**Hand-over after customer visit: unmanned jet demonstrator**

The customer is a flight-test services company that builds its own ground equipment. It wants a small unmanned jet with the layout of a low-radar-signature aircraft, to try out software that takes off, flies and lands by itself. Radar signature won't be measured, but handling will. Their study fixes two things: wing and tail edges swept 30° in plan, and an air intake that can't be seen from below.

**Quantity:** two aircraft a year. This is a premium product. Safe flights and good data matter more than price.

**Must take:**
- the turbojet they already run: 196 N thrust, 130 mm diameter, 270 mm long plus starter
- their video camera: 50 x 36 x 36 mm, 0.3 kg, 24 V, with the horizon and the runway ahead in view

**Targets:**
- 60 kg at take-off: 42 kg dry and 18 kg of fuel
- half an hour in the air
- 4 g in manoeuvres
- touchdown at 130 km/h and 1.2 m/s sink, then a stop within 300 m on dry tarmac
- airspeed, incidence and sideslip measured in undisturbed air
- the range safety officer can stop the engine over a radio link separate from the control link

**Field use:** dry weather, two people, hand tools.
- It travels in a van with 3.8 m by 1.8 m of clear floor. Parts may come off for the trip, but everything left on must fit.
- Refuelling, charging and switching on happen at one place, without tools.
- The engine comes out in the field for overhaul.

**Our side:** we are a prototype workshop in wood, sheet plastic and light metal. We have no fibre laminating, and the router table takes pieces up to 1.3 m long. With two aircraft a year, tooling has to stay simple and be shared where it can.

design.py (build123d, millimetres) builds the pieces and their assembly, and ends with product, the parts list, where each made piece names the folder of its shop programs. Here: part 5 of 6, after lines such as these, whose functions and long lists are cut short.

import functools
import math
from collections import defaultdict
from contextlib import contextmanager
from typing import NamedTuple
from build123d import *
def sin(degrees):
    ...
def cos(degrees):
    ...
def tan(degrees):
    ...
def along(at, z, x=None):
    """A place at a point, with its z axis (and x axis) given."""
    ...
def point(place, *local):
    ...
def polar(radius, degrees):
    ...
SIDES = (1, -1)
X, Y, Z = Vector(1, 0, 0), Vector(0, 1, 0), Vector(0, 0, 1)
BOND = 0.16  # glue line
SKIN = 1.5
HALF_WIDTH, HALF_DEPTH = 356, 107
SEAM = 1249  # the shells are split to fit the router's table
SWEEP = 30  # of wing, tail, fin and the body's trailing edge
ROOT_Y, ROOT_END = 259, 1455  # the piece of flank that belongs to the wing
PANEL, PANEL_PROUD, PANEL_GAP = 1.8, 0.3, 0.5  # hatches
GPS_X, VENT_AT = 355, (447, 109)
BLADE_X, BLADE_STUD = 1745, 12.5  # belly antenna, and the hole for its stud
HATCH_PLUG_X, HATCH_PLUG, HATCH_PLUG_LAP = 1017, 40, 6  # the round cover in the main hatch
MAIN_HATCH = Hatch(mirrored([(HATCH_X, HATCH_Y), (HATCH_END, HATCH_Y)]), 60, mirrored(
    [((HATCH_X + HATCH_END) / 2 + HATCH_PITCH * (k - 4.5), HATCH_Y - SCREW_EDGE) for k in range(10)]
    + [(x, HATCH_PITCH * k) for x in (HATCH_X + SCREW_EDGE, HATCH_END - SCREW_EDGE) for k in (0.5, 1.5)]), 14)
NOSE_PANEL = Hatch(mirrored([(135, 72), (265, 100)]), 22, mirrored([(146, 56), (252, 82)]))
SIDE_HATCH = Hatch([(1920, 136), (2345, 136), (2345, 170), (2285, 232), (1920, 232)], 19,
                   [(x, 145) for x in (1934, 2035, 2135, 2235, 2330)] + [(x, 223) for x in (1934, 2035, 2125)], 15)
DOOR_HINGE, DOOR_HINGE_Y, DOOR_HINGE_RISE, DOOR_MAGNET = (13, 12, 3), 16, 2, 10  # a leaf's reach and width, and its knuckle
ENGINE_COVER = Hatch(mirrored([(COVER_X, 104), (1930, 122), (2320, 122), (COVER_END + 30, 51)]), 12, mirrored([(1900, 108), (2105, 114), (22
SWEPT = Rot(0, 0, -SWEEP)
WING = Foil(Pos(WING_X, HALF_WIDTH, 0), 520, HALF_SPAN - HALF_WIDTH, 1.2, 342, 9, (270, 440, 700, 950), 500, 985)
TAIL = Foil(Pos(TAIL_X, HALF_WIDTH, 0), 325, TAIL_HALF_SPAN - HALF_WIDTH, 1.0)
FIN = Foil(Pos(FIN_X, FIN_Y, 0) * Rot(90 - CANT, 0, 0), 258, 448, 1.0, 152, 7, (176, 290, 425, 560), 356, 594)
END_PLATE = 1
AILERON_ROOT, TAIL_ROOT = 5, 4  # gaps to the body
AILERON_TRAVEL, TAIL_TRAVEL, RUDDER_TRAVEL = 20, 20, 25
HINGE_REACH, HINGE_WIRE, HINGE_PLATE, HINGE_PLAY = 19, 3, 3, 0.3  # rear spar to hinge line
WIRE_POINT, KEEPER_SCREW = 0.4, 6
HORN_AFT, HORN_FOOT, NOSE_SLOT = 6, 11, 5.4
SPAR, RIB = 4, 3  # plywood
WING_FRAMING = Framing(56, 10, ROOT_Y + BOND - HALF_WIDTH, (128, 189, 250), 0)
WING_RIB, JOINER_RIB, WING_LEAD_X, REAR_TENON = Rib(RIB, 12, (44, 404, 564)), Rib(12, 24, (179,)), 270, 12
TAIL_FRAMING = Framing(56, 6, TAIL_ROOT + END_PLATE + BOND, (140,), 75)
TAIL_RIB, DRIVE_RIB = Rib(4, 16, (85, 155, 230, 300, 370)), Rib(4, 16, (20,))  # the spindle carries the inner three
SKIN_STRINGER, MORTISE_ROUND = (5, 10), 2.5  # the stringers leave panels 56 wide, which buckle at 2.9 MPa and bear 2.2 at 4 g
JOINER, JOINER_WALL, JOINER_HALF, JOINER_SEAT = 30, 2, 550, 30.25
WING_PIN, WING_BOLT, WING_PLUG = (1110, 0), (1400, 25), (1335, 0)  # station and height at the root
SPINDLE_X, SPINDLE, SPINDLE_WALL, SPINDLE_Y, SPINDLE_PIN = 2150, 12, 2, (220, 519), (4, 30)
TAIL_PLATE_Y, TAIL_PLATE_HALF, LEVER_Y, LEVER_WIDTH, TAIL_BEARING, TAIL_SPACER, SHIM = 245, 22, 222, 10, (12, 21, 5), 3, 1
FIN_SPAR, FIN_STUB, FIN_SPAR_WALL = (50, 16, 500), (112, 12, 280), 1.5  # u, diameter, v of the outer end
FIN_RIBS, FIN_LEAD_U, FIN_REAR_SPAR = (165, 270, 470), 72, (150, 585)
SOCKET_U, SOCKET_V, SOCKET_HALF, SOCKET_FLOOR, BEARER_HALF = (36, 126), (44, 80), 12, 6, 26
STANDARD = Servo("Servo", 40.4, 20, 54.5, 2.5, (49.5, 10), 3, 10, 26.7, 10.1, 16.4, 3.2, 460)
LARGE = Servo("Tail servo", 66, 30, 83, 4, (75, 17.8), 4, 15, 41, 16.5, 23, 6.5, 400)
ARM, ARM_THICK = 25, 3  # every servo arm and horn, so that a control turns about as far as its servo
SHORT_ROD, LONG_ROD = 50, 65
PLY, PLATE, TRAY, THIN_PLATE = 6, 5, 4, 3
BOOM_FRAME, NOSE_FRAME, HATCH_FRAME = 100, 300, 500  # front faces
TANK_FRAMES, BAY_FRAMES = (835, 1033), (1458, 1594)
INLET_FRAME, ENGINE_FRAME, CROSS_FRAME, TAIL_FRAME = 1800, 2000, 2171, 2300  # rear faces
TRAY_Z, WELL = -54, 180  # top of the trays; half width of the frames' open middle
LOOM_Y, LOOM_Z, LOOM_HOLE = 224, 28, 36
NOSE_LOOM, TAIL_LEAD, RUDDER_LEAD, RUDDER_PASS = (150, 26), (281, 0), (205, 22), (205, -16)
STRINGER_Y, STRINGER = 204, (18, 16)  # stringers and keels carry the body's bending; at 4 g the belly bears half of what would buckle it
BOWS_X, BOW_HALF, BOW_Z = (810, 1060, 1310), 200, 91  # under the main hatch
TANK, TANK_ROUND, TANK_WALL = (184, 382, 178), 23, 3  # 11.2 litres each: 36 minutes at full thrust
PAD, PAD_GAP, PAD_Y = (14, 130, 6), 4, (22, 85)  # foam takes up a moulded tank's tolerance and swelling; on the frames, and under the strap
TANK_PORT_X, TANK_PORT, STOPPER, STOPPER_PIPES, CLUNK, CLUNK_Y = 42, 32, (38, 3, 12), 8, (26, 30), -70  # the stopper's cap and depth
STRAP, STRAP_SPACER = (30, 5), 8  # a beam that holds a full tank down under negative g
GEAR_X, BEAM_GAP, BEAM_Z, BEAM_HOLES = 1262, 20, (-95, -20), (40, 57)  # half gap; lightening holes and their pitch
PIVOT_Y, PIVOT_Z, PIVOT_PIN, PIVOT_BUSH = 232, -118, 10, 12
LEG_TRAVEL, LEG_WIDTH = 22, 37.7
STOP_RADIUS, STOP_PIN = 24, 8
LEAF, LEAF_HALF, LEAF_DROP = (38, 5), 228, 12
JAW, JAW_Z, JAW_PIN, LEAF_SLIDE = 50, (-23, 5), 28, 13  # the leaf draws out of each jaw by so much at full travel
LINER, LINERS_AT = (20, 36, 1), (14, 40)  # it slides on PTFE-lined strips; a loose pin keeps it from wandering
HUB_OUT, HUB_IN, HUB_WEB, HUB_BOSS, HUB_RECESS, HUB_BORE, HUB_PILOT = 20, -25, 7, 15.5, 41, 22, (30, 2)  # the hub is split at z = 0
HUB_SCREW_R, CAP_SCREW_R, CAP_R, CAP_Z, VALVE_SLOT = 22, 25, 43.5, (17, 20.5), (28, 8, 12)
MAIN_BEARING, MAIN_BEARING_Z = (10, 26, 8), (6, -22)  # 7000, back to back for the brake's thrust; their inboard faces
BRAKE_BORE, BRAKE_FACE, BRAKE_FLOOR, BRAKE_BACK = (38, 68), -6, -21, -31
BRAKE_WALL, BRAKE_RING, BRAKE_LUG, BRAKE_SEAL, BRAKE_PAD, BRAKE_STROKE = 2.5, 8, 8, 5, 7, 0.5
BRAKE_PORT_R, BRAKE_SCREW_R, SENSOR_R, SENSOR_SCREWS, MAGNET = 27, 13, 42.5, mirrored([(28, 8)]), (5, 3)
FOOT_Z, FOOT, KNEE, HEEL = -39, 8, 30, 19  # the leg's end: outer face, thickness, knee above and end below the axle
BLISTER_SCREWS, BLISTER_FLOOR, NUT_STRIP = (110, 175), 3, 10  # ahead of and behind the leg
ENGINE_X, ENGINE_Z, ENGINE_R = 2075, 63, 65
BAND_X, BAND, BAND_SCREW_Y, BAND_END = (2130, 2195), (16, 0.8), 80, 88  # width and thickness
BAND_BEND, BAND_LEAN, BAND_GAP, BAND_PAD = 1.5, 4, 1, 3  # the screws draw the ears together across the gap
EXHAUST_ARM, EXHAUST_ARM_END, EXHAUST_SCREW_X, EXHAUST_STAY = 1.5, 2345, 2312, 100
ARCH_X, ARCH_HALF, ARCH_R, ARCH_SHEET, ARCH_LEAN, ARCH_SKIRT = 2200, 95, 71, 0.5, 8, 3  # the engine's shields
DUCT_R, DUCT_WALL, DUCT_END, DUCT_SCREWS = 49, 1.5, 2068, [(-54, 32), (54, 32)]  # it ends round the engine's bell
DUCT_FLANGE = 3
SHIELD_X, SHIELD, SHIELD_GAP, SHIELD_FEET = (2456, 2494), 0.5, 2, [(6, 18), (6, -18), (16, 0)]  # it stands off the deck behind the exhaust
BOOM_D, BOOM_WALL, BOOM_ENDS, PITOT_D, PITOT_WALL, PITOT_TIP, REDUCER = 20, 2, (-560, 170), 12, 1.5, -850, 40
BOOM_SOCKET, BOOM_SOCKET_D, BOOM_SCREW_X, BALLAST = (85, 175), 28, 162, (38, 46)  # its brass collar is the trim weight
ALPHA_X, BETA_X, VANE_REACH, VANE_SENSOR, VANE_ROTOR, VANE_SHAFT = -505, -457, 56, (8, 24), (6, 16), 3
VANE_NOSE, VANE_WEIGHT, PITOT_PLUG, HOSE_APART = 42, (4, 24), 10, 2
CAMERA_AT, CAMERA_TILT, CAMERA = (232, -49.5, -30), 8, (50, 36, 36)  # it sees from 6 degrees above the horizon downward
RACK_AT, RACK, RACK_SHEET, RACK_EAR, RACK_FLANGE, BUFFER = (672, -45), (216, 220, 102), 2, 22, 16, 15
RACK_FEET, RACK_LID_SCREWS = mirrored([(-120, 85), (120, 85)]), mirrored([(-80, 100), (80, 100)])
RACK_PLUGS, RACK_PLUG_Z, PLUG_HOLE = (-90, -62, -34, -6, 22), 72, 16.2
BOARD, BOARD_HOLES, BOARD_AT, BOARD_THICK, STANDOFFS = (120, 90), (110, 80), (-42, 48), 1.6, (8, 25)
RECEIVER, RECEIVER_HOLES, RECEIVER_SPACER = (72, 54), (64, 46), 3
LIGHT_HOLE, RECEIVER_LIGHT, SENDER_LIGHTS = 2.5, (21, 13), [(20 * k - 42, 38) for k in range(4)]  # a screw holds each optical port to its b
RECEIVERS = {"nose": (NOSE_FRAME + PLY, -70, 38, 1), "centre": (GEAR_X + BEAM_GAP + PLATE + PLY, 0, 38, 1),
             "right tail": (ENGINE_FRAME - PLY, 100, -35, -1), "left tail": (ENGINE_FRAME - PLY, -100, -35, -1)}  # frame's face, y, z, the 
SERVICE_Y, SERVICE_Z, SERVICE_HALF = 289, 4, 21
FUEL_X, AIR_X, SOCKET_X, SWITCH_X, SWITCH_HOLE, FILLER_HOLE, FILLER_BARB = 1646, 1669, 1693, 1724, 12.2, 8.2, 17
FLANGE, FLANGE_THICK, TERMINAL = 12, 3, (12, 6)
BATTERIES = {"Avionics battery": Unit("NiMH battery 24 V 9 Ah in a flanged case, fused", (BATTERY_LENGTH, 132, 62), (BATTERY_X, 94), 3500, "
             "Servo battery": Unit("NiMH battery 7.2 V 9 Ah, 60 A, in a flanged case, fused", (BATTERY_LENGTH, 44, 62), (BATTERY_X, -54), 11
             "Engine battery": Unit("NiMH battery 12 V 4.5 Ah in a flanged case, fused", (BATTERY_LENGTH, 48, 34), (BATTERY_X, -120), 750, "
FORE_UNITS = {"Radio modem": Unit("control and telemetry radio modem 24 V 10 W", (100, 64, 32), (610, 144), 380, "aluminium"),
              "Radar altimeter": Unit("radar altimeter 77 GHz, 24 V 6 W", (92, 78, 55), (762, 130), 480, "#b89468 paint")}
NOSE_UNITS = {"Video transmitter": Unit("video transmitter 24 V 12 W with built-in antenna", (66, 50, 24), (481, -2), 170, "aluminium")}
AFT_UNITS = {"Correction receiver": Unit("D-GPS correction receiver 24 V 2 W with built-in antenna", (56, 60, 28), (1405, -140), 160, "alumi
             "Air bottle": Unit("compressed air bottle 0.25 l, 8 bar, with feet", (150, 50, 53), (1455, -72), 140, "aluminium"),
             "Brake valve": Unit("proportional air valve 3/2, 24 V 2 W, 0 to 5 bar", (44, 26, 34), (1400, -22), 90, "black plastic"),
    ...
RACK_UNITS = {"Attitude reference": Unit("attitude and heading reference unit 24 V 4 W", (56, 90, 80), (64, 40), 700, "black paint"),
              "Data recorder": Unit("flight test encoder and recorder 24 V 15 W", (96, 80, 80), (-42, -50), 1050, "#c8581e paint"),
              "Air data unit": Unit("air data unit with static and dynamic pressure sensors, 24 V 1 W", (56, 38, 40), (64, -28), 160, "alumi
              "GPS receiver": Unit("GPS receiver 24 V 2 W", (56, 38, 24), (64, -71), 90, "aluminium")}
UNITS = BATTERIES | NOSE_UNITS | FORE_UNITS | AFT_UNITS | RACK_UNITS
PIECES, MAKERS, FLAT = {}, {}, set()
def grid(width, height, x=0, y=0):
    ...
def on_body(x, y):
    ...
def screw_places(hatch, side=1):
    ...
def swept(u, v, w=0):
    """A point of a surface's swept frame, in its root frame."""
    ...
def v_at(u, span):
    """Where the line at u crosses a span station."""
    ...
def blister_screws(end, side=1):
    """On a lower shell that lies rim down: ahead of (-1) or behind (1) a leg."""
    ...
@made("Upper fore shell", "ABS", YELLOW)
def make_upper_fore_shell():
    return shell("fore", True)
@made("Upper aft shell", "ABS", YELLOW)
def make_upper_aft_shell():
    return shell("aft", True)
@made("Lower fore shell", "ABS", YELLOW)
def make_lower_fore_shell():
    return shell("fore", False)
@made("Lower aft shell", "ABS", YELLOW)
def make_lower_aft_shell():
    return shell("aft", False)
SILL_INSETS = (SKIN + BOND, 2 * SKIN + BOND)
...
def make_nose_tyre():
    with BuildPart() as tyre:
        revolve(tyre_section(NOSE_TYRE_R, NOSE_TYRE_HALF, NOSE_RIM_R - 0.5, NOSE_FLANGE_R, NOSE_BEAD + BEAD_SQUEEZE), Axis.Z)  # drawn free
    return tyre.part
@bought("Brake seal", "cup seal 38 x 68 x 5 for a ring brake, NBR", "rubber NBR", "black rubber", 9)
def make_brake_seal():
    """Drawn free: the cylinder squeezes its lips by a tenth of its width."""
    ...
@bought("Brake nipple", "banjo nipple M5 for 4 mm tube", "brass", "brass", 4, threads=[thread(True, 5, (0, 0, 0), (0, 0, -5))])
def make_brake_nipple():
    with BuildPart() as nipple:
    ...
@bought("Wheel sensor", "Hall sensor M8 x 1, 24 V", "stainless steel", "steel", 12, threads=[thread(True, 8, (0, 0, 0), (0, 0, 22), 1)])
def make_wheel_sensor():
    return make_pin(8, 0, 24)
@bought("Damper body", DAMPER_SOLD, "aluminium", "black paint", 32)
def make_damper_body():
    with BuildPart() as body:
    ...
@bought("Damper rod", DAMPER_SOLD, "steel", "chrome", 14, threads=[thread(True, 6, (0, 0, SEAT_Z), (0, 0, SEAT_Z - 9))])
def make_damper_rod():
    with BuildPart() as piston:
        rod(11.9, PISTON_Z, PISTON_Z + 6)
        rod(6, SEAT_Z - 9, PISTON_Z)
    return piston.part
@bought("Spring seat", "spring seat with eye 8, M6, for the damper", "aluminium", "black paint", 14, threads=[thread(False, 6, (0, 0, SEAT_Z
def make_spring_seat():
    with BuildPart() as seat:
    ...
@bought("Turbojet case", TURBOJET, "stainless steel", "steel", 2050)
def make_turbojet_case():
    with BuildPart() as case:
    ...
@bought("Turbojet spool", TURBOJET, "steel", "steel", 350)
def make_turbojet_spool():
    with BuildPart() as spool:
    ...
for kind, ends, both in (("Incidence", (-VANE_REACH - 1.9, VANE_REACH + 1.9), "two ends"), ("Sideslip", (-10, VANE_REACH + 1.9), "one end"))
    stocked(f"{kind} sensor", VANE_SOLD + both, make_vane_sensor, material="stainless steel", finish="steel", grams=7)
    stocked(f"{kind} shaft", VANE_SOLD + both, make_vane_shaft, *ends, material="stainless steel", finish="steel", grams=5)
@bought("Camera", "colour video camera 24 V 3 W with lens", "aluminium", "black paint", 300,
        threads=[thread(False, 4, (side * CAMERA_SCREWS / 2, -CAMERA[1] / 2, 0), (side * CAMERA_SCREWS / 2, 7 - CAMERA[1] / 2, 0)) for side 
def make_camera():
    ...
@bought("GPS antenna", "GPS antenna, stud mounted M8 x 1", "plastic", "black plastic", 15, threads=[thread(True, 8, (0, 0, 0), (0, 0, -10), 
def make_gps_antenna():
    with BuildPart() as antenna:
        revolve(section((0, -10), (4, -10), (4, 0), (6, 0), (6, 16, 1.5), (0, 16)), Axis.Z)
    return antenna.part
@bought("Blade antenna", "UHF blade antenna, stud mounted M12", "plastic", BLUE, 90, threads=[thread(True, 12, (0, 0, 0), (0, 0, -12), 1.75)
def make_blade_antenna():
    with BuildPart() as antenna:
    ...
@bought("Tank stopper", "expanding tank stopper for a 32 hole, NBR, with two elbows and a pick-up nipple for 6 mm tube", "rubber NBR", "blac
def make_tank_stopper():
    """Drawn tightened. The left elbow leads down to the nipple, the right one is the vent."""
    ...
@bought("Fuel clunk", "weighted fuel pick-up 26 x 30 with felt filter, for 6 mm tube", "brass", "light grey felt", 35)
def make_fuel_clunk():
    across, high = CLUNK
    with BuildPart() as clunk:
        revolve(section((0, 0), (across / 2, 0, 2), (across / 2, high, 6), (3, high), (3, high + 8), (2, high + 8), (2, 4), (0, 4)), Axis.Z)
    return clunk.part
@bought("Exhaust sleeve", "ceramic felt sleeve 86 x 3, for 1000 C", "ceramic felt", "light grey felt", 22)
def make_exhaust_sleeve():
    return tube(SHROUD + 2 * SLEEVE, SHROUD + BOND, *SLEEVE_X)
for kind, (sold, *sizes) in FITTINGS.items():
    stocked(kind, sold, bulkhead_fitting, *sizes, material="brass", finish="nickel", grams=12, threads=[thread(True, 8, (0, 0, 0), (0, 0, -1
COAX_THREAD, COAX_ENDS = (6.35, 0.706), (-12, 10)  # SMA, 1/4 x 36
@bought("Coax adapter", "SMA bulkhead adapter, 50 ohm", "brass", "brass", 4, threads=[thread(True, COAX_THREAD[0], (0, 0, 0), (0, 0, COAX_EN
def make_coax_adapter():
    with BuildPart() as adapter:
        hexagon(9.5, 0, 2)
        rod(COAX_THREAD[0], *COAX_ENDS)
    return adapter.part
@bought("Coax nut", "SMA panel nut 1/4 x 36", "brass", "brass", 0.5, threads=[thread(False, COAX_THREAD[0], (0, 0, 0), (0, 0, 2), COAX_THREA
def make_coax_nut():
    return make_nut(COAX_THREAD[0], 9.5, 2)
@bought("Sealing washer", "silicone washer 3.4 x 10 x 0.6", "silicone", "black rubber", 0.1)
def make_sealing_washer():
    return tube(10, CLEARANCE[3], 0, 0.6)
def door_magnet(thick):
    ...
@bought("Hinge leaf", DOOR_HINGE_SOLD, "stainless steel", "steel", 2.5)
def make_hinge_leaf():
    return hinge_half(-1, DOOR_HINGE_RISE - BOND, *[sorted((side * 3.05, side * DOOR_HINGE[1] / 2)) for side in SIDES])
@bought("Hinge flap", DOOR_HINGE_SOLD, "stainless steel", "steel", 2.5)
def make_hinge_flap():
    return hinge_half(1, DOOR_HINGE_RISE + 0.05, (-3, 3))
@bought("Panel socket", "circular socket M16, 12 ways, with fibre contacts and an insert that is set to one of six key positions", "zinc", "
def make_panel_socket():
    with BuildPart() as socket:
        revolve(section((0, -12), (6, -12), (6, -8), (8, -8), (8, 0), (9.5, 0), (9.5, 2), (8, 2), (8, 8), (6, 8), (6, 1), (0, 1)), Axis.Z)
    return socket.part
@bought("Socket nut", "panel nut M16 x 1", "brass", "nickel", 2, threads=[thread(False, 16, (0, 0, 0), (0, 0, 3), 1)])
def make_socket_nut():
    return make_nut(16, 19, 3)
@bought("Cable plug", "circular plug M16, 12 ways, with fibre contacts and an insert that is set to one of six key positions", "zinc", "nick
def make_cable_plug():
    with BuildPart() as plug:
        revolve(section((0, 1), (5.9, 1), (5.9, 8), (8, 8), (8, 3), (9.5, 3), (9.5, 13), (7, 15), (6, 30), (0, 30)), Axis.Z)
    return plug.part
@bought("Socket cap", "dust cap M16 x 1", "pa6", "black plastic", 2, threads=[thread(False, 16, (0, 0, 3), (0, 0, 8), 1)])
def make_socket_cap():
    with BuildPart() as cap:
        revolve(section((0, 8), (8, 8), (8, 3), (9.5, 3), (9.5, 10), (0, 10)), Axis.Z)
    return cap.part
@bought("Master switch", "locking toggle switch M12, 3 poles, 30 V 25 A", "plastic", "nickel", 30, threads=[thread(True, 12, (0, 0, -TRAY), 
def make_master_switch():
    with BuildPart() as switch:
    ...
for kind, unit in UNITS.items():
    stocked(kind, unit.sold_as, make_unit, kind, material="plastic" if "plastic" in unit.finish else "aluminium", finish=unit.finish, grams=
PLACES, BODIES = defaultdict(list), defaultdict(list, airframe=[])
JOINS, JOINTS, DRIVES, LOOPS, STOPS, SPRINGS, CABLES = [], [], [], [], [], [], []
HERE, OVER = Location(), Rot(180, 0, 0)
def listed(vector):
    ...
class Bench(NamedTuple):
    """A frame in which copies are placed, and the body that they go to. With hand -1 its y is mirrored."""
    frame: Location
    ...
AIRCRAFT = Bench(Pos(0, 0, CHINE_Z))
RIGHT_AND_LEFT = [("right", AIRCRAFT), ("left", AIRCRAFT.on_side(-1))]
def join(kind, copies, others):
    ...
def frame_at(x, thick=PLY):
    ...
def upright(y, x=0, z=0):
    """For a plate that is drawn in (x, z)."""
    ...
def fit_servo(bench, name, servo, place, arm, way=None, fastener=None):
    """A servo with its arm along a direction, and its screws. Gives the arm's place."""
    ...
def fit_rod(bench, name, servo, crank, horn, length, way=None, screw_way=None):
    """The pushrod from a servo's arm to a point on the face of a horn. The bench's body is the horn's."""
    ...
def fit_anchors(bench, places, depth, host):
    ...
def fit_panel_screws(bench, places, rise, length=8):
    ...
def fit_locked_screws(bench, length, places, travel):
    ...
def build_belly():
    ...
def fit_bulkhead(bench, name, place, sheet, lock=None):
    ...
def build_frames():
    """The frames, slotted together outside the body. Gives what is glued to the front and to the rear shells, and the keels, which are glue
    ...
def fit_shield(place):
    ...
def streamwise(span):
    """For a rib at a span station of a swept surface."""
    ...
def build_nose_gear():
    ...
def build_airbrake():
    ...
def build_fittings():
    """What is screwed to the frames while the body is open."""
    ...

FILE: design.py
HATCHES = [("Main hatch", MAIN_HATCH, 1), ("Nose panel", NOSE_PANEL, 1), ("Right side hatch", SIDE_HATCH, 1), ("Left side hatch", SIDE_HATCH, -1)]


def build_back():
    with AIRCRAFT.group("back", Z, 150):
        shells = [AIRCRAFT.put("Upper fore shell")]
        shells.append(AIRCRAFT.put("Upper aft shell", way=X, glue=shells[0]))
        for name, hatch, side in HATCHES:
            under = shells if hatch is MAIN_HATCH else shells[hatch.corners[0][0] > SEAM]
            sill = AIRCRAFT.put(f"{name} sill", way=-Z, travel=120, glue=under)
            fit_anchors(AIRCRAFT.on_side(side), screw_places(hatch), SILL_INSETS[1], sill)
        frame = AIRCRAFT.at(door_place()[0] * Pos(0, 0, -sum(SILL_INSETS) / 2))
        sill = frame.put("Service door sill", way=-Z, glue=shells[1])
        frame.put_all(door_magnet(3), [Pos(x, y, SKIN / 2) * OVER for x, y in door_magnets()], glue=sill)
        fit_anchors(AIRCRAFT, screw_places(ENGINE_COVER), SKIN, shells[1])
        AIRCRAFT.put("GPS antenna", on_body(GPS_X, 0))
        AIRCRAFT.put(nut("M8x1", "ISO4035"), on_body(GPS_X, 0) * Pos(0, 0, -SKIN - 0.02) * OVER)
        boss = AIRCRAFT.put("Vent doubler", on_body(*VENT_AT) * Pos(0, 0, -SKIN - BOND - PLY / 2) * OVER, glue=shells[0])
        AIRCRAFT.put("Vent pipe", on_body(*VENT_AT), glue=[shells[0], boss])
    return shells


def build_main_gear():
    legs = {}
    with AIRCRAFT.group("main legs", -Z, 80):
        leaf = AIRCRAFT.put("Leaf spring", Pos(GEAR_X, 0, PIVOT_Z - LEAF_DROP))
        for side, bench in RIGHT_AND_LEFT:
            leg = bench.at(PIVOT).moving(f"{side} leg")
            with leg.group(f"{side} leg", X, 60):
                legs[side] = leg.put("Main leg")
                leg.put_all("Leaf liner", [along((-at, face * LEAF_SLOT / 2 - LEAF_DROP, 0), -Y * face, X) for at in LINERS_AT for face in SIDES], Z, 50, glue=legs[side])
                for face in (HERE, OVER):
                    leg.put(bush(PIVOT_PIN, PIVOT_BUSH, 10, 18), face * Pos(0, 0, LEG_WIDTH / 2), press=legs[side])
            leg.put(spring_pin(JAW_Z[1] - JAW_Z[0]), along((-JAW_PIN, JAW_Z[0], 0), Y), -Y, press=legs[side])
    tips = [[f"{side} leg", bench.point((GEAR_X, LEAF_HALF, PIVOT_Z - LEAF_DROP))] for side, bench in RIGHT_AND_LEFT]
    SPRINGS.append({"copy": leaf, "from": tips[0], "to": tips[1]})
    for side, bench in RIGHT_AND_LEFT:
        pivot, outside = bench.at(PIVOT), BEAM_GAP + PLATE
        leg = pivot.moving(f"{side} leg")
        for diameter, rise in ((PIVOT_PIN, 0), (STOP_PIN, STOP_RADIUS)):
            size = SHOULDER_SCREWS[diameter][0]
            stop = pivot.put(shoulder_screw(diameter, 2 * outside), Pos(0, rise, -outside) * OVER, travel=70)
            pivot.put(washer(size), Pos(0, rise, outside))
            pivot.put(nut(f"M{size}"), Pos(0, rise, outside + WASHERS[size][2]))
        leg.joint(f"{side} leg", HERE, "airframe", (0, LEG_TRAVEL))
        STOPS.extend({"joint": f"{side} leg", "at": at, "between": [legs[side], stop]} for at in (0, LEG_TRAVEL))
        for turn, hand in ((0, 1), (180, -1)):
            bench.put(f"Belly fairing {'AB'[hand != bench.hand]}", Pos(GEAR_X, 0, 0) * Rot(0, 0, turn), X * hand, 60)
            for place in blister_screws(hand):
                bench.underside().put(screw(3, 8), place * Pos(0, 0, BLISTER_FLOOR), travel=50)
        leg.put("Leg fairing nose", BLADE, -Z, glue=legs[side])
        leg.put("Leg fairing tail", BLADE, Z)
        fit_panel_screws(leg.at(BLADE), fairing_screws(), 0, 10)
        build_main_wheel(side, leg.at(AXLE))


def build_main_wheel(side, leg):
    wheel, ring = leg.moving(f"{side} wheel"), leg.moving(f"{side} brake")
    with leg.group(f"{side} brake", Z):
        housing = leg.put("Brake housing")
        seal = ring.put("Brake seal", Pos(0, 0, RING_Z))
        lining = ring.put("Brake ring", Pos(0, 0, RING_Z + BRAKE_RING / 2), glue=seal)
        leg.put("Brake nipple", Pos(-BRAKE_PORT_R, 0, BRAKE_BACK) * OVER)
        leg.put("Sensor bracket", Pos(0, 0, BRAKE_BACK - THIN_PLATE / 2), -Z)
        leg.put_all(screw(3, 8), [Pos(x, y, BRAKE_BACK - THIN_PLATE) * OVER for x, y in SENSOR_SCREWS])
        leg.put("Wheel sensor", Pos(SENSOR_R, 0, HUB_IN - 1.5) * OVER)
        leg.put(nut("M8x1", "ISO4035"), Pos(SENSOR_R, 0, BRAKE_BACK - THIN_PLATE) * OVER)
    leg.put_all(screw(4, 14), [Pos(x * BRAKE_SCREW_R, 0, FOOT_Z - FOOT) * OVER for x in SIDES])
    rings = bearing(7000, MAIN_BEARING, 16, "angular contact ball bearing 7000-B-2RS, 10 x 26 x 8", (13, 6))
    with leg.group(f"{side} wheel", Z, 40):
        inner = wheel.put("Inner hub")
        wheel.bearing(rings, Pos(0, 0, MAIN_BEARING_Z[1]), leg.body, -Z, press=inner)
        wheel.put_all("Wheel magnet", [Pos(x, y, HUB_IN) for x, y in MAGNETS], -Z, glue=inner)
        wheel.put("Main tyre", travel=50)
        leg.put("Main bearing spacer", travel=40)
        outer = wheel.put("Outer hub")
        wheel.put_all(screw(4, 12), [Pos(x, y, HUB_WEB) for x, y in HUB_SCREWS])
        wheel.bearing(rings, Pos(0, 0, MAIN_BEARING_Z[0]), leg.body, press=outer)
        wheel.put_all(standoff(CAP_Z[0] - HUB_WEB), [Pos(x, y, HUB_WEB) for x, y in CAP_SCREWS])
    leg.put(shoulder_screw(MAIN_BEARING[0], 60), Pos(0, 0, MAIN_BEARING_Z[0] + MAIN_BEARING[2]), travel=90)
    leg.put(washer(8), Pos(0, 0, FOOT_Z - FOOT) * OVER)
    leg.put(nut("M8"), Pos(0, 0, FOOT_Z - FOOT - WASHERS[8][2]) * OVER)
    wheel.put("Hub cap")
    fit_panel_screws(wheel, [Pos(x, y, CAP_Z[1]) for x, y in CAP_SCREWS], 0)
    wheel.joint(f"{side} wheel", HERE, leg.body)
    # At 4 bar the two brakes hold 250 N at the tyres. Vented, the ring lies slack against the hub or just off it, and is not drawn right back
    ring.joint(f"{side} brake", HERE, leg.body, (0, BRAKE_STROKE), "slide")
    STOPS.extend({"joint": f"{side} brake", "at": at, "between": [lining, other]} for at, other in ((0, housing), (BRAKE_STROKE, inner)))
    area = math.pi / 4 * (BRAKE_BORE[1] ** 2 - BRAKE_BORE[0] ** 2)
    DRIVES.append({"joint": f"{side} brake", "by": [housing, lining], "rated": round(0.4 * area, -1), "peak": round(0.5 * area, -1), "speed": 10})  # at 4 and 5 bar


def build_engine():
    bands = AIRCRAFT.put_all("Engine band", [along((x, 0, ENGINE_Z), -Z, Y) for x in BAND_X], Z, 100)
    engine, spool = along((ENGINE_X, 0, ENGINE_Z), X, Z), AIRCRAFT.moving("spool")
    parts = [AIRCRAFT.put("Turbojet case", engine, Z, 140), spool.put("Turbojet spool", engine, also=True)]
    bands += AIRCRAFT.put_all("Engine band", [along((x, 0, ENGINE_Z), Z, Y) for x in BAND_X], travel=80)
    join("clamp", bands, parts[0])
    pads = [along((x, 0, ENGINE_Z + BAND_GAP / 2 + BAND[1] + BAND_PAD / 2), Z, Y * side) for x in BAND_X for side in SIDES]
    AIRCRAFT.put_all("Band pad", pads, travel=80)
    fit_locked_screws(AIRCRAFT, 12, [pad * Pos(BAND_SCREW_Y, 0, BAND_PAD / 2) for pad in pads], 80)
    fit_shield(along((ARCH_X, 0, ENGINE_Z), Z, -Y))
    jet = AIRCRAFT.at(Pos(0, 0, ENGINE_Z))
    with jet.group("exhaust", [X * 50, Z * 100]):
        duct = jet.put("Exhaust duct", BOOM)
        stays = [jet.put("Exhaust stay", Rot(turn, 0, 0), Vector(0, *polar(1, turn)), weld=duct) for turn in (90, 210, 330)]
        shroud = jet.put("Exhaust shroud", BOOM, -X, 170, weld=stays)
        for side, bench in RIGHT_AND_LEFT:
            bench.put("Exhaust arm", Pos(0, 0, RAIL_Z + EXHAUST_ARM / 2), Y, weld=shroud)
        jet.put("Exhaust sleeve", BOOM, travel=130, glue=shroud)  # with silicate cement
    fit_locked_screws(AIRCRAFT, 8, [Pos(EXHAUST_SCREW_X, side * BAND_SCREW_Y, RAIL_Z + EXHAUST_ARM) for side in SIDES], 30)
    AIRCRAFT.put("Intake duct", way=[Vector(-3, 0, 3), Vector(-5, 0, 24), X * -40, Z * 120])
    AIRCRAFT.put_all(washer(4), on_frame(ENGINE_FRAME, DUCT_SCREWS), travel=10)
    AIRCRAFT.put_all(screw(4, 16), on_frame(ENGINE_FRAME + WASHERS[4][2], DUCT_SCREWS), travel=20)
    AIRCRAFT.put_all(nut("M4"), on_frame(ENGINE_FRAME - PLY - DUCT_FLANGE, DUCT_SCREWS, -1), travel=10)
    spool.joint("spool", engine, "airframe")
    DRIVES.append({"joint": "spool", "by": parts, "rated": 4, "peak": 4.5, "speed": 660000})


def fit_units(bench, units, way=None, length=8, screw_way=None):
    for name, unit in units.items():
        bench.put(name, Pos(*unit.at), way, 170)
        bench.put_all(screw(4, length), [Pos(unit.at[0] + x, unit.at[1] + y, FLANGE_THICK) for x, y in unit_screws(unit)], screw_way, 100)


def build_equipment():
    trays, rack = AIRCRAFT.at(Pos(0, 0, TRAY_Z)), AIRCRAFT.at(RACK_PLACE)
    fit_units(trays, NOSE_UNITS, [X * 100, Z * 170], screw_way=[Z * 50, X * 100, Z * 120])
    fit_units(trays, FORE_UNITS | AFT_UNITS)
    trays.put_all("Rubber mount", [Pos(RACK_AT[0] + x, RACK_AT[1] + y) for x, y in RACK_FEET], travel=170)
    fit_units(trays, BATTERIES, [X * 14, Z * 17, X * 21, Z * 23, X * 129, Z * 16.5, X * 47, Z * 150])  # they are charged in place, and come out over the radios once the rack is lifted
    with rack.group("rack", Z, 160):
        tray = rack.put("Rack tray")
        rack.put_all("Clinch nut", [Pos(x, y, RACK[2] - RACK_SHEET) * OVER for x, y in RACK_LID_SCREWS], travel=10, press=tray)
        floor, z = rack.at(Pos(0, 0, RACK_SHEET)), 0
        for high, name in zip(STANDOFFS, ("Power board", "Flight control board")):
            floor.put_all(standoff(high), [Pos(x, y, z) for x, y in grid(*BOARD_HOLES, *BOARD_AT)], travel=110)
            floor.put(name, Pos(*BOARD_AT, z + high), travel=110)
            z += high + BOARD_THICK
        floor.put_all(screw(3, 6), [Pos(x, y, z) for x, y in grid(*BOARD_HOLES, *BOARD_AT)], travel=80)
        rack.put_all(nut("M3"), [Pos(x, y, 0) * OVER for x, y in grid(*BOARD_HOLES, *BOARD_AT)])
        fit_units(floor, RACK_UNITS, length=12)
        rack.put_all(nut("M4"), [Pos(x, y, 0) * OVER for x, y in seat_holes(RACK_UNITS)])
        for place in RACK_SOCKETS:  # each is keyed differently, so that it takes only its own plug
            fit_bulkhead(rack, "Panel socket", place, RACK_SHEET, "Socket nut")
        fit_bulkhead(rack, "Coax adapter", RACK_ANTENNA, RACK_SHEET, "Coax nut")
        for name, place in zip(("Pitot union", "Static union"), RACK_HOSES):
            fit_bulkhead(rack, name, place, RACK_SHEET)
        rack.put("Rack lid", Pos(0, 0, RACK[2] + RACK_SHEET) * OVER, Z, 110)
        rack.put_all(screw(3, 6), [Pos(x, y, RACK[2] + RACK_SHEET) for x, y in RACK_LID_SCREWS])
    fit_locked_screws(rack, 6, [Pos(x, y, RACK_SHEET) for x, y in RACK_FEET], 160)
    rack.put_all("Cable plug", RACK_SOCKETS)


def build_tank(x, front, rear):
    """A tank between foam pads on two frames, the stringers and its strap."""
    middle, half = Vector(x, 0, TANK_TOP - TANK[2] / 2), [size / 2 + PAD_GAP - PAD[2] / 2 for size in TANK]
    for end, frame in ((-1, front), (1, rear)):
        AIRCRAFT.put_all("Tank pad", [along(middle + Vector(end * half[0], side * PAD_Y[0], 0), -X * end, Y) for side in SIDES], Z, 180, glue=frame)
    for side, stringer in zip(SIDES, ("Stringer-1", "Stringer-2")):
        AIRCRAFT.put("Tank pad", along((x, side * half[1], FRAME_TOP - STRINGER[1] + PAD[0] / 2), -Y * side, Z), Z, glue=stringer)
    with AIRCRAFT.group(f"tank {x:.0f}", Z, 220):
        tank = AIRCRAFT.put("Fuel tank", Pos(middle))
        AIRCRAFT.put("Fuel clunk", Pos(x + TANK_PORT_X, CLUNK_Y, TANK_TOP - TANK[2] + TANK_WALL), [-Y * CLUNK_Y, Z * 200], rests=tank)
        AIRCRAFT.put("Tank stopper", Pos(x + TANK_PORT_X, 0, TANK_TOP), press=tank)
    ends = [Pos(x, side * STRINGER_Y, FRAME_TOP) for side in SIDES]
    AIRCRAFT.put_all("Strap spacer", ends, travel=50)
    with AIRCRAFT.group(f"strap {x:.0f}", Z, 50):
        strap = AIRCRAFT.put("Tank strap", Pos(x, 0, FRAME_TOP + STRAP_SPACER + STRAP[1] / 2))
        AIRCRAFT.put_all("Tank pad", [Pos(x, side * PAD_Y[1], middle.Z + half[2]) for side in SIDES], -Z, glue=strap)
    AIRCRAFT.put_all(screw(3.5, 25, "TAPPING"), [end * Pos(0, 0, STRAP_SPACER + STRAP[1]) for end in ends], travel=50)


def put_skins(bench, name, inside):
    """The two skins of a surface, glued over what a function puts between them."""
    below = bench.underside()
    lower = below.put(name(below.hand, True))
    ribs = inside(lower)
    upper = bench.put(name(bench.hand, False), travel=80, glue=lower)
    join("glue", ribs, [lower, upper])
    return [lower, upper]


def put_nose_tube(bench, title, foil):
    return bench.at(SWEPT).put(f"{title} nose tube", along((nose_tube_u(foil), 0, 0), Y), Vector(1, 0, 1))


def put_main_spar(bench, name, framing, **joins):
    return bench.at(SWEPT).put(name, along((framing.u + framing.thick / 2, 0, 0), X, Y), Vector(-cos(SWEEP), -sin(SWEEP), 0), **joins)


def put_stringers(bench, name, foil, framing, ribs):
    """Gives the upper and the lower ones."""
    start = lambda u: v_at(u + SKIN_STRINGER[0] / 2, framing.stringer_start)
    return [bench.at(SWEPT).put_all(name, [along((u, start(u), side * (stringer_top(foil, u) - SKIN_STRINGER[1] / 2)), Y, X) for u in framing.stringers], Z * side, glue=ribs)
            for side in SIDES]


def put_rear_spar(bench, name, title, foil, way, **joins):
    """With its hinge brackets."""
    square = bench.at(SWEPT)
    with bench.group(f"{name} spar", way, 50):
        web = square.put(f"{title} rear spar", along((rear_spar_u(foil) + SPAR / 2, 0, 0), X, Y), **joins)
        square.put_all("Hinge bracket", [upright(v, foil.hinge) for v in foil.hinges], -X, 40, glue=web)
    return web


def build_surface(bench, side, foil, title, control, travel, inside):
    """A wing or fin with its control surface, servo and pushrod. inside: puts its frame, and gives the members that both skins are glued to. Gives the skins."""
    name, square = f"{side} {control.lower()}", bench.at(SWEPT)
    moving, below = bench.moving(name), bench.underside()
    across = lambda v: SWEPT * upright(v)
    on_wire = lambda v: SWEPT * along((foil.hinge, v, 0), Y)

    def fixed_members(skin):
        fit_anchors(below, servo_cover_screws(foil), foil.wall, skin)
        members = [put_nose_tube(bench, title[0], foil), *inside()]
        with square.group(name, [X * 9, Z * 70]):
            halves = put_skins(moving, lambda hand, _: f"{control} skin {'AB'[hand < 0]}", moving_members)
            root = moving_root(foil).offset(END_PLATE / 2)
            moving.put("Aileron end plate" if foil is WING else "Rudder root plate",
                       along(Axis((0, 0, 0), swept(0, 1)).intersect(root), -root.z_dir, root.x_dir), glue=halves)
            moving.put(f"{control} tip plate", end, Y, glue=halves)
        moving.put(f"{control} hinge wire", on_wire(0), travel=foil.keeper)
        moving.put(f"Set screw M4x{KEEPER_SCREW}", on_wire(foil.keeper + RIB / 2 + KEEPER_SCREW + 0.1))
        return members

    def moving_members(_):
        beside = HINGE_PLATE / 2 + HINGE_PLAY + RIB / 2
        ribs = moving.put_all(f"{control} rib", [across(v + beside * (1 if k < 2 else -1)) for k, v in enumerate(foil.hinges)] + [across(foil.keeper)], Z)
        moving.put("Anchor nut M4", on_wire(foil.keeper + RIB / 2 + 0.05), Z, glue=ribs[-1])
        return [*ribs, moving.put(f"{control} horn", across(foil.horn), Z, 60)]

    end = streamwise(foil.span - END_PLATE / 2)
    skins = put_skins(bench, lambda hand, lower: f"{side.title()} {title[1 + lower]} {title[0].lower()} skin", fixed_members)
    bench.put(f"{title[0]} tip plate", end, Y, glue=skins)
    with bench.group(f"{name} servo", -Z, 50):
        below.put(f"{side.title()} {title[0].lower()} servo cover")
        crank = fit_servo(square, name, STANDARD, servo_place(foil), -Z, Z, screw(2.9, 9.5, "TAPPING"))
    fit_panel_screws(below, servo_cover_screws(foil), -COVER_INSETS[0])
    fit_rod(square.moving(name), name, STANDARD, crank, Vector(foil.hinge + HORN_AFT, foil.horn - RIB / 2, -ARM), SHORT_ROD)
    square.moving(name).joint(name, along((foil.hinge, foil.horn, 0), Y), "airframe", (-travel, travel))
    return skins


def build_wing(side, bench):
    wing, stringers = bench.at(WING.root), []

    def members():
        with bench.group(f"{side} wing frame", Z, 140):
            front = put_main_spar(wing, "Wing front spar", WING_FRAMING)
            ribs = [wing.put(name, streamwise(span), X, glue=front) for name, rib in (("Joiner rib", JOINER_RIB), ("Wing rib", WING_RIB)) for span in rib.spans]
            rear = put_rear_spar(wing, f"{side} aileron", "Wing", WING, X, glue=ribs)
            with wing.at(SWEPT).group(f"{side} root rib", -Y):
                root = bench.put("Wing root rib", upright(ROOT_Y + BOND + PLY / 2), glue=[front, rear])
                bench.put(dowel(8, 20), along((WING_PIN[0], ROOT_Y - PLY - 4, WING_PIN[1]), Y), glue=root)
                bench.put("Tee nut", along((WING_BOLT[0], ROOT_Y + BOND + PLY, WING_BOLT[1]), Y), glue=root)
            stringers.extend(put_stringers(wing, "Wing stringer", WING, WING_FRAMING, ribs))
        return [root, front, rear, *ribs]

    with bench.group(f"{side} wing", Y, JOINER_HALF - ROOT_Y + 30):
        skins = build_surface(wing, side, WING, ("Wing", "upper", "lower"), "Aileron", AILERON_TRAVEL, members)
    for strips, skin in zip(stringers, reversed(skins)):
        join("glue", strips, skin)
    bolt = upright(ROOT_Y - PLY, *WING_BOLT)
    bench.put(washer(6), bolt, [-Y * 100, Z * 120])
    bench.put(screw(6, 16), bolt * Pos(0, 0, WASHERS[6][2]), [-Y * 100, Z * 120])


def build_fin(side, bench):
    fin = bench.at(FIN.root)
    square = fin.at(SWEPT)

    def members():
        rear = put_rear_spar(fin, f"{side} rudder", "Fin", FIN, Z)
        with fin.group(f"{side} fin frame", Z, 50):
            main = square.put("Fin spar", along((FIN_SPAR[0], 0, 0), Y))
            ribs = [square.put("Fin rib", upright(v), Y, FIN_SPAR[2] - v + 10, glue=[main, rear]) for v in FIN_RIBS]
            square.put("Fin stub", along((FIN_STUB[0], 0, 0), Y), -Y, FIN_STUB[2], glue=ribs[:2])
        return [rear, *ribs]

    with square.group(f"{side} fin", Y, 140):
        build_surface(fin, side, FIN, ("Fin", "inboard", "outboard"), "Rudder", RUDDER_TRAVEL, members)
    square.put(screw(5, 16), along((FIN_STUB[0], SOCKET_V[0], 0), -Y), travel=110)

def build_tail(side, bench):
    name = f"{side} tail"
    moving, axis = bench.moving(name), along((SPINDLE_X, 0, 0), Y, X)
    tail, stringers = moving.at(TAIL.root), []

    def members(_):
        nose = put_nose_tube(tail, "Tail", TAIL)
        with bench.group(f"{name} frame", Z, 50):
            spindle = moving.put("Tail spindle", axis, press=[copy for copy in BODIES[name] if "inner ring" in copy])  # a push fit, drawn out by hand
            pin = moving.put(spring_pin(SPINDLE_PIN[1]), along((SPINDLE_X - SPINDLE_PIN[1] / 2, HALF_WIDTH + DRIVE_RIB.spans[0], 0), X), press=spindle)
            ribs = [tail.put("Tail drive rib", streamwise(DRIVE_RIB.spans[0]), Y, 170, glue=[spindle, pin])]
            ribs += [tail.put("Tail rib", streamwise(span), Y, 170, glue=spindle) for span in TAIL_RIB.spans[:2]]
            spar = put_main_spar(tail, "Tail spar", TAIL_FRAMING, glue=ribs)
            ribs += tail.put_all("Tail rib", [streamwise(span) for span in TAIL_RIB.spans[2:]], X, glue=spar)
            stringers.extend(put_stringers(tail, "Tail stringer", TAIL, TAIL_FRAMING, ribs[1:]))
        return [nose, spar, *ribs]

    # The servo, like the lever, goes in and out through the side hatch
    crank = fit_servo(bench, name, LARGE, upright(TAIL_PLATE_Y, SPINDLE_X - LONG_ROD), Z, [-Y * 46, Z * 47, -Y * 24, Z * 100], screw(4, 10))
    with bench.group(name, Y, 150):
        skins = put_skins(tail, lambda hand, _: f"Tail skin {'AB'[hand < 0]}", members)
        tail.put("Tail root plate", streamwise(TAIL_ROOT + END_PLATE / 2), -Y, 150, glue=skins)
        tail.put("Tail tip plate", streamwise(TAIL.span - END_PLATE / 2), Y, glue=skins)
        moving.put("Tail spacer", axis * Pos(0, 0, HALF_WIDTH + TAIL_ROOT - TAIL_SPACER), -Y, 150)
    for strips, skin in zip(stringers, reversed(skins)):
        join("glue", strips, skin)
    moving.put("Lever spacer", axis, [-Y * 28, Z * 120])
    moving.put("Shim pack", axis * Pos(0, 0, LEVER_Y + LEVER_WIDTH), [-Y * 20, Z * 120])
    moving.put("Tail lever", upright(LEVER_Y + LEVER_WIDTH / 2, SPINDLE_X), [-Y * 18, Z * 120])
    moving.put(screw(4, 25), along((SPINDLE_X, LEVER_Y + LEVER_WIDTH / 2, -10), -Z), travel=90)
    fit_rod(moving, name, LARGE, crank, Vector(SPINDLE_X, LEVER_Y, ARM), LONG_ROD, [-Y * 12, Z * 100], [-Y * 16, Z * 100])
    moving.joint(name, along((SPINDLE_X, HALF_WIDTH, 0), Y), "airframe", (-TAIL_TRAVEL, TAIL_TRAVEL))


def build_boom():
    with AIRCRAFT.group("boom", -X, BOOM_ENDS[1] + 30):
        boom = AIRCRAFT.put("Boom tube", BOOM)
        reducer = AIRCRAFT.put("Boom reducer", BOOM, -X, 60, glue=boom)
        with AIRCRAFT.group("probe", -X, 60):
            probe = AIRCRAFT.put("Pitot tube", BOOM, glue=reducer)
            AIRCRAFT.put("Pitot plug", BOOM, glue=probe)
            AIRCRAFT.put("Pitot tip", BOOM, -X, glue=probe)
        for kind, place, ends in (("Incidence", ALPHA, (HERE, OVER)), ("Sideslip", BETA, (HERE,))):
            vanes = AIRCRAFT.moving(f"{kind.lower()} vane")
            AIRCRAFT.put(f"{kind} sensor", place, travel=80, glue=boom)
            shaft = vanes.put(f"{kind} shaft", place, also=True)
            for end in ends:
                vane = place * end * Pos(0, 0, VANE_REACH)
                blade = vanes.put("Air vane", vane, glue=shaft)
                vanes.put(dowel(*VANE_WEIGHT), vane * along((-VANE_NOSE, 0, 0), X), -X, glue=blade)
            vanes.joint(vanes.body, place, "airframe", holds_by="load")
    AIRCRAFT.put(screw(4, 30), Pos(BOOM_SCREW_X, 0, BOOM_SOCKET_D / 2), travel=70)


def put_main_hatch():
    with AIRCRAFT.group("main hatch", Z):
        panel = AIRCRAFT.put("Main hatch")
        AIRCRAFT.put_all("Hatch bow", [frame_at(x, TRAY) for x in BOWS_X], -Z, glue=panel)
        AIRCRAFT.put("Hatch plug", Pos(HATCH_PLUG_X, 0, HALF_DEPTH + PANEL_PROUD), -Z, glue=panel)


def close_hatches(*names):
    for name, hatch, side in HATCHES:
        if name in names:
            if hatch is MAIN_HATCH:
                put_main_hatch()
            else:
                AIRCRAFT.put(name)
            fit_panel_screws(AIRCRAFT.on_side(side), screw_places(hatch), PANEL_PROUD)


def hang_door(shell):
    place, length, _ = door_place()
    flank, middle = AIRCRAFT.at(place), SKIN / 2 + 0.1
    door = flank.moving("service door")
    with flank.group("service door", Z):
        panel = door.put("Service door", Pos(0, 0, -middle))
        door.put_all(door_magnet(SKIN), [Pos(x, y, -middle - SKIN / 2) for x, y in door_magnets()], glue=panel)
        for side in SIDES:
            pin = Pos(-length / 2, side * DOOR_HINGE_Y, DOOR_HINGE_RISE)
            leaves = [door.put("Hinge flap", pin, glue=panel), flank.put("Hinge leaf", pin, also=True, glue=shell)]
    door.joint("service door", along(pin.position, -Y), "airframe", (0, 180), holds_by="hand")  # shut, its magnets hold it
    STOPS.extend({"joint": "service door", "at": at, "between": pair} for at, pair in ((0, [panel, "Service door sill-1"]), (180, leaves)))


def build():
    lower = build_belly()
    frames, keels = build_frames()
    build_nose_gear()
    build_airbrake()
    build_fittings()
    upper = build_back()
    for below, above, members, webs in zip(lower, upper, frames, keels):
        join("glue", [above, *webs], below)
        join("glue", members, [below, above])
    shield = on_body(SHIELD_X[0], 0) * Pos(0, 0, BOND)  # on high-temperature silicone
    feet = AIRCRAFT.put_all("Shield spacer", [shield * Pos(x, y, 0) for x, y in SHIELD_FEET], glue=upper[1])
    AIRCRAFT.put("Heat shield", shield * Pos(0, 0, SHIELD_GAP + BOND / 2 + SHIELD / 2), glue=feet)
    build_main_gear()
    build_engine()
    for side, bench in RIGHT_AND_LEFT:
        build_wing(side, bench)
        build_tail(side, bench)
        close_hatches(f"{side.title()} side hatch")
        build_fin(side, bench)
    build_equipment()
    for x, bay in zip(TANK_X, (("Tank frame-2", "Tank frame-1"), ("Tank frame-1", "Main frame-1"))):
        build_tank(x, *bay)
    build_boom()
    for place in screw_places(ENGINE_COVER):
        AIRCRAFT.put("Sealing washer", place)
    AIRCRAFT.put("Engine cover", travel=130)
    fit_panel_screws(AIRCRAFT, screw_places(ENGINE_COVER), -COWL_INSET)
    close_hatches("Main hatch", "Nose panel")
    hang_door(upper[1])
    lay_cables()

def copies(name):
    shape = MAKERS[name]()
    return [place * shape for place in PLACES[name]]



LEAD, POWER, FIBRE, FUEL, AIR = "black rubber", "#b8281e rubber", "#e07818 plastic", "#d8c040 rubber", "#2a6fc0 plastic"


def cable(diameter, finish, *corners):
    """A cable in straights and bends through corners: points of the aircraft, or (bench, point)."""
    held = [corner if isinstance(corner, tuple) and isinstance(corner[0], Bench) else (AIRCRAFT, corner) for corner in corners]
    at = [Vector(bench.point(corner)) for bench, corner in held]
    ways = [(b - a).normalized() for a, b in zip(at, at[1:])]
    wanted = [0] + [max(5 * diameter, 26 * (finish == FIBRE)) * tan(a.get_angle(b) / 2) for a, b in zip(ways, ways[1:])] + [0]
    room = [min(1, ((b - a).length - 1) / (first + second + 1e-9)) for a, b, first, second in zip(at, at[1:], wanted, wanted[1:])]
    through = [(0, at[0], ways[0])]
    for k in range(1, len(at) - 1):
        back = wanted[k] * min(room[k - 1], room[k])
        through += [(k, at[k] - ways[k - 1] * back, ways[k - 1]), (k, at[k] + ways[k] * back, ways[k])] if back > 0.5 else [(k, at[k], ways[k])]
    through.append((-1, at[-1], ways[-1]))
    CABLES.append({"d": diameter, "finish": finish, "through": [[held[k][0].body, listed(place), listed(way)] for k, place, way in through]})


def lane(side, number, *stations):
    """One of eight places round the middle of the loom's holes, or (None) the middle itself."""
    y, z = (0, 0) if number is None else polar(12, 22.5 + 45 * number)
    return [(x, side * (LOOM_Y + y), LOOM_Z + z) for x in stations]


def terminal(name, rise=25, dx=0, dy=0):
    """The point above a unit's terminal, and the terminal."""
    unit = UNITS[name]
    foot = point(RACK_PLACE, *unit.at, RACK_SHEET) if name in RACK_UNITS else Vector(*unit.at, TRAY_Z)
    return [foot + Vector(dx, dy, unit.size[2] + TERMINAL[1] + up) for up in (rise, 0)]


def rack_plug(number, reach=30, dx=0, dz=0):
    """The back of a plug on the rack, and the point behind it."""
    return [point(RACK_PLACE * RACK_SOCKETS[number], dx, -dz, 30 + out) for out in (0, reach)]


def receiver(name, x, y, rise=30):
    """The point over a plug on a receiver board, and the plug."""
    face, *middle, way = RECEIVERS[name]
    return [point(on_frame(face, [middle], way)[0], x, y, RECEIVER_SPACER + BOARD_THICK + up) for up in (rise, 0)]


def switch(number, reach):
    """The point beside one of the master switch's terminals, and the terminal. 0 to 2: the 24, 7.2 and 12 V batteries; 3 to 5: their outlets."""
    return [(SWITCH_X + 9 * (number % 3 - 1), SERVICE_Y - 9.5 - out, SERVICE_Z - 10 - 9 * (number // 3)) for out in (reach, 0)]


def filler(x, barb, reach):
    """The barb of the filler at a station, the point under it, and one further inboard."""
    return [(x, SERVICE_Y - inboard, SERVICE_Z - down) for inboard, down in ((0, barb), (0, FILLER_BARB + 19.5), (reach, FILLER_BARB + 19.5))]


def bulkhead(place, end, reach):
    """One end of a fitting in the rack's wall, and the point beyond it."""
    return [point(RACK_PLACE * place, 0, 0, end + math.copysign(out, end)) for out in (0, reach)]


def back(points):
    return points[::-1]


RECEIVER_SUPPLY, RECEIVER_SERVOS = (-29, -4), [(14 * k - 10, -20) for k in range(3)]


def lay_supplies():
    aft, box = BAY_FRAMES[1] + 30, functools.partial(terminal, "Servo fuse box")
    cable(5, POWER, *back(terminal("Avionics battery")), *lane(1, 2, 470, aft), (SWITCH_X - 9, 215, 20), *switch(0, 35))
    cable(9, POWER, *back(terminal("Servo battery", 36)), (455, -150, 40), *lane(-1, None, 480, 1499), (1499, -138, LOOM_Z), box()[1])
    cable(5, POWER, *back(terminal("Engine battery", 35)), *lane(-1, 4, 465, aft + 10), (SWITCH_X + 9, -160, 15), (SWITCH_X + 9, 150, -5), *switch(2, 60))
    fork = (1680, 215, 10)
    cable(7, POWER, *rack_plug(2, 50), *lane(1, None, 700, aft), fork)
    for number, reach in ((3, 45), (5, 55)):
        cable(4, POWER, fork, *switch(number, reach))
    cable(4, POWER, *back(switch(5, 80)), (1640, 90, 20), *terminal("Engine controller", 42, dy=-3))
    for number, reach in ((1, 110), (4, 125)):  # the servo battery's plus to the switch, and back to the relay's coil
        cable(3, POWER, *back(switch(number, reach)), (1640, -100, 25 + number), *box(30, dy=4))
    cable(6, POWER, *back(box(56, dx=-3)), (1400, -40, 48), *receiver("centre", *RECEIVER_SUPPLY, 50))
    cable(6, POWER, *back(box(40, dy=-3)), *lane(-1, 2, 1500, 480), (400, -160, 45), *receiver("nose", *RECEIVER_SUPPLY, 45))
    for name in ("right tail", "left tail"):
        cable(6, POWER, *back(box(36, dx=3)), (1640, -120, 20), *receiver(name, *RECEIVER_SUPPLY, 110))
    for number in range(3):  # from the ground socket to the batteries' side of the switch
        (x, y, z), pole = switch(number, 34)
        cable(2.5, POWER, (SOCKET_X, SERVICE_Y, SERVICE_Z - 12), (SOCKET_X, SERVICE_Y, z - 24), (SOCKET_X, y, z - 24), (x, y, z - 24), (x, y, z), pole)


def lay_servo_lines():
    cable(2.2, FIBRE, *rack_plug(0, 28, dz=3), (520, 150, 52), (440, 0, 56), *receiver("nose", *RECEIVER_LIGHT, 45))
    cable(2.2, FIBRE, *rack_plug(4, 40, dx=-3), *lane(1, 3, 770, 1320), (1380, 120, 42), (1380, 50, 38), *receiver("centre", *RECEIVER_LIGHT, 45))
    for name, number, dx in (("right tail", 5, 0), ("left tail", 6, 3)):
        cable(2.2, FIBRE, *rack_plug(4, 40 - 2 * dx, dx=dx, dz=-3), *lane(1, number, 790, 1680), (1790, 150, 0), *receiver(name, *RECEIVER_LIGHT, 70))
    end = lambda servo: (servo.nose - servo.length, 0, 5 - servo.down)  # where a servo's lead leaves its case
    out = lambda servo, place, reach: [point(place, *(Vector(end(servo)) - X * k)) for k in (reach, 0)]
    cable(3, LEAD, *back(receiver("nose", *RECEIVER_SERVOS[1], 40)), (400, -15, 35), *out(STANDARD, STEERING_SERVO, 25))
    cable(3, LEAD, *back(receiver("centre", *RECEIVER_SERVOS[1], 22)), *[point(AIRBRAKE_SERVO, STANDARD.nose + k, 0, 5 - STANDARD.down) for k in (30, 0)])
    for (side, bench), plug in zip(RIGHT_AND_LEFT, (2, 0)):
        wing, fin, tail = bench.at(WING.root * SWEPT), bench.at(FIN.root * SWEPT), f"{side} tail"
        u = WING_LEAD_X * cos(SWEEP)
        servo = out(STANDARD, servo_place(WING), 0)[1]
        cable(3, LEAD, *back(receiver("centre", *RECEIVER_SERVOS[plug], WING_PLUG[0] - RECEIVERS["centre"][0])), (bench, (WING_PLUG[0], 200, 0)),
              (bench, (WING_PLUG[0], HALF_WIDTH + 20, 0)), (wing, (u, v_at(u, WING_RIB.spans[0] + 20), 0)), (wing, (u, servo.Y, 0)), (wing, servo))
        servo = Vector(SPINDLE_X - LONG_ROD + LARGE.nose - LARGE.length, *TAIL_LEAD)
        cable(4, LEAD, *back(receiver(tail, *RECEIVER_SERVOS[0], 30)), (bench, (ENGINE_FRAME - 35, *TAIL_LEAD)), (bench, servo))
        servo = out(STANDARD, servo_place(FIN), 0)[1]
        beside = FIN_SPAR[0] + FIN_SPAR[1] / 2 + 5
        cable(3, LEAD, *back(receiver(tail, *RECEIVER_SERVOS[2], 45)), *[(bench, (ENGINE_FRAME + dx, *RUDDER_LEAD)) for dx in (-40, 20)],
              *[(bench, (x, *RUDDER_PASS)) for x in (2070, CROSS_FRAME + 20)],
              *[(fin, at) for at in ((FIN_LEAD_U, SOCKET_V[1] + 8, -24), (FIN_LEAD_U, SOCKET_V[1] + 14, 0), (FIN_LEAD_U, FIN_RIBS[1] + 20, 0), (beside, FIN.horn - 20, 0),
                                     (beside, servo.Y, servo.Z), servo)])


def lay_sensor_lines():
    through_nose = lambda dy, dz: [(x, NOSE_LOOM[0] + dy, NOSE_LOOM[1] + dz) for x in (NOSE_FRAME - 25, NOSE_FRAME + 40)]
    cable(4, LEAD, *[point(CAMERA_PLACE, 0, 0, CAMERA[2] / 2 + up) for up in (0, 22)], (235, 90, 28), *through_nose(-6, 6), *back(rack_plug(0, 50, dx=-3)))
    cable(4, LEAD, *rack_plug(0, 44, dx=-3, dz=-3), (520, 60, 40), *terminal("Video transmitter", 60))
    gps = on_body(GPS_X, 0)
    cable(3, LEAD, point(gps, 0, 0, -10), point(gps, 0, 0, -27), (480, -160, 42), (560, -186, 42), *back(bulkhead(RACK_ANTENNA, COAX_ENDS[1], 22)))
    beside = BOOM_D / 2 - BOOM_WALL - 1.9  # what runs in the boom passes its sensors and its screw along the wall
    for x, aside, turn, dz in ((ALPHA_X, (-5.3, 3.6), 22, -3), (BETA_X, (4.5, 4.5), 30, 0)):  # each vane's sensor has its own lead
        cable(2, LEAD, (x + VANE_SENSOR[0] / 2, 0, 0), (x + 10, 0, 0), (x + turn, *aside), (195, *aside), *through_nose(6, 6 + dz), *back(rack_plug(0, 60, dz=dz - 3)))
    for side, start, union in zip(SIDES, ([(PITOT_TIP + 22, 0, 0), (BOOM_ENDS[0] - 80, 0, 0)], []), RACK_HOSES):  # total and static pressure
        cable(3, AIR, *start, *[(BOOM_ENDS[0] + x, 0, side * HOSE_APART) for x in (-20, 12)], *[(x, 0, side * beside) for x in (ALPHA_X - 12, ALPHA_X + 6)],
              (ALPHA_X + 24, side * 4.2, side * 4.2), (BETA_X - 6, side * beside, 0), (200, side * beside, 0), *through_nose(side * 6, -6), (430, 40, 34), (480, -165, 30 + 2 * side),
              (560, -192, 30 + 2 * side), *back(bulkhead(union, 14, 24)))
        cable(3, AIR, *bulkhead(union, -FILLER_BARB, 40), *terminal("Air data unit", 25, dy=2 * side))
    cable(3, LEAD, *bulkhead(RACK_ANTENNA, COAX_ENDS[0], 27), *terminal("GPS receiver", 24, dy=-3))
    cable(4, LEAD, *rack_plug(1, 46, dx=-2), *terminal("Radio modem", 22, dx=-3))
    cable(4, LEAD, *rack_plug(1, 24, dx=2, dz=2), (690, 125, 56), *terminal("Radar altimeter", 40))
    blade = OVER * on_body(BLADE_X, 0)
    cable(4, LEAD, *back(terminal("Radio modem", 30, dx=3)), *lane(1, 0, 720, 1640), (BLADE_X, 60, -20), point(blade, 0, 0, -50), point(blade, 0, 0, -12))
    junction = (1480, 60, 48)
    cable(7, LEAD, *rack_plug(3, 45), *lane(1, 1, 745, 1345), (1385, 200, 22), (1430, 130, 40), junction)
    for name, dx, rise in (("Brake valve", 0, 45), ("Engine controller", -3, 40), ("Correction receiver", 0, 60)):
        cable(3, LEAD, junction, (1492, 42, 46), *terminal(name, rise, dx))
    cable(3, LEAD, junction, (1510, 50, 46), (1500, 110, 36), *terminal("Termination receiver", 55, -3))


def lay_rack_wiring():
    rack = AIRCRAFT.at(RACK_PLACE)
    power, control = [RACK_SHEET + sum(STANDOFFS[:k]) + k * BOARD_THICK for k in (1, 2)]
    on_board = lambda level, x, y, rise: [(rack, (BOARD_AT[0] + x, BOARD_AT[1] + y, level + up)) for up in (rise, 0)]
    socket = lambda number, reach: [(rack, point(RACK_SOCKETS[number], 0, 0, -12 - out)) for out in (0, reach)]
    under_socket = lambda number, dx: [(rack, (RACK_PLUGS[number] + dx, RACK[1] / 2 - 10, z)) for z in (power + 15, RACK_PLUG_Z - 6)]
    for number, (x, y) in ((0, (-53, 10)), (1, (53, 5)), (1, (53, 17)), (3, (53, 28)), (3, (-53, -4))):
        cable(3, LEAD, *socket(number, 13), *on_board(control, x, y, 18))
    for (number, further, aside), (x, y) in zip(((0, 30, 80), (4, 0, 0), (4, 0, 0), (4, 0, -8)), SENDER_LIGHTS):  # the outer two swing wide: no fibre bends under R25
        turn = (rack, (BOARD_AT[0] + x + aside, 30 - further, control + 52))
        cable(2.2, FIBRE, *socket(number, 68 + further), turn, *on_board(control, x, y, 52))
    cable(3, POWER, *socket(2, 12), (rack, (-104.5, 70, 62)), (rack, (-104.5, 45, 26)), *on_board(power, -53, 22, 14))
    for number, y in ((2, -8), (3, -13)):  # the supply of pump and fuel valve, to and from the stop relay
        cable(3, POWER, *back(on_board(power, 48, y, 15)), *under_socket(number, 0))
    cable(2, POWER, *back(on_board(power, -13, -38, 15)), *under_socket(3, -3))  # brake valve
    outlet = lambda k, rise: back(on_board(power, 13 * k - 39, 39, rise))
    for k, number in ((3, 1), (4, 1), (5, 0), (6, 3)):
        cable(2, POWER, *outlet(k, 15), *under_socket(number, 3 * (k % 2)))
    for k, name, way in ((0, "Attitude reference", [(27, 60)]), (1, "Data recorder", [(-68, -4)]), (2, "Air data unit", [(24, 45), (24, -5)]), (2, "GPS receiver", [(24, 45), (24, -50)])):
        rise = 9 if UNITS[name].size[2] > 60 else 20
        top = RACK_SHEET + UNITS[name].size[2] + TERMINAL[1] + rise
        cable(2, POWER, *outlet(k, 9), *[(rack, (x, y, power + 9)) for x, y in way], (rack, (*way[-1], top)), *terminal(name, rise, -3))
    cable(2, LEAD, *back(on_board(power, -38, -38, 12)), (rack, (-80, -5, 26)), (rack, (-80, -5, 52)), *on_board(control, -38, -39, 14))
    cable(2, LEAD, *socket(3, 20), (rack, (20, 10, 72)), (rack, (30, -50, 62)), *terminal("GPS receiver", 20, dy=3))  # the corrections
    for name, y in (("Attitude reference", -28), ("GPS receiver", -17), ("Air data unit", -6), ("Data recorder", -4)):
        cable(2, LEAD, *back(on_board(control, 53, y, 58 if UNITS[name].size[2] > 60 else 25)), *[(rack, (22, -28, 66))] * (UNITS[name].size[2] < 60), *terminal(name, 9 if UNITS[name].size[2] > 60 else 20, 3))
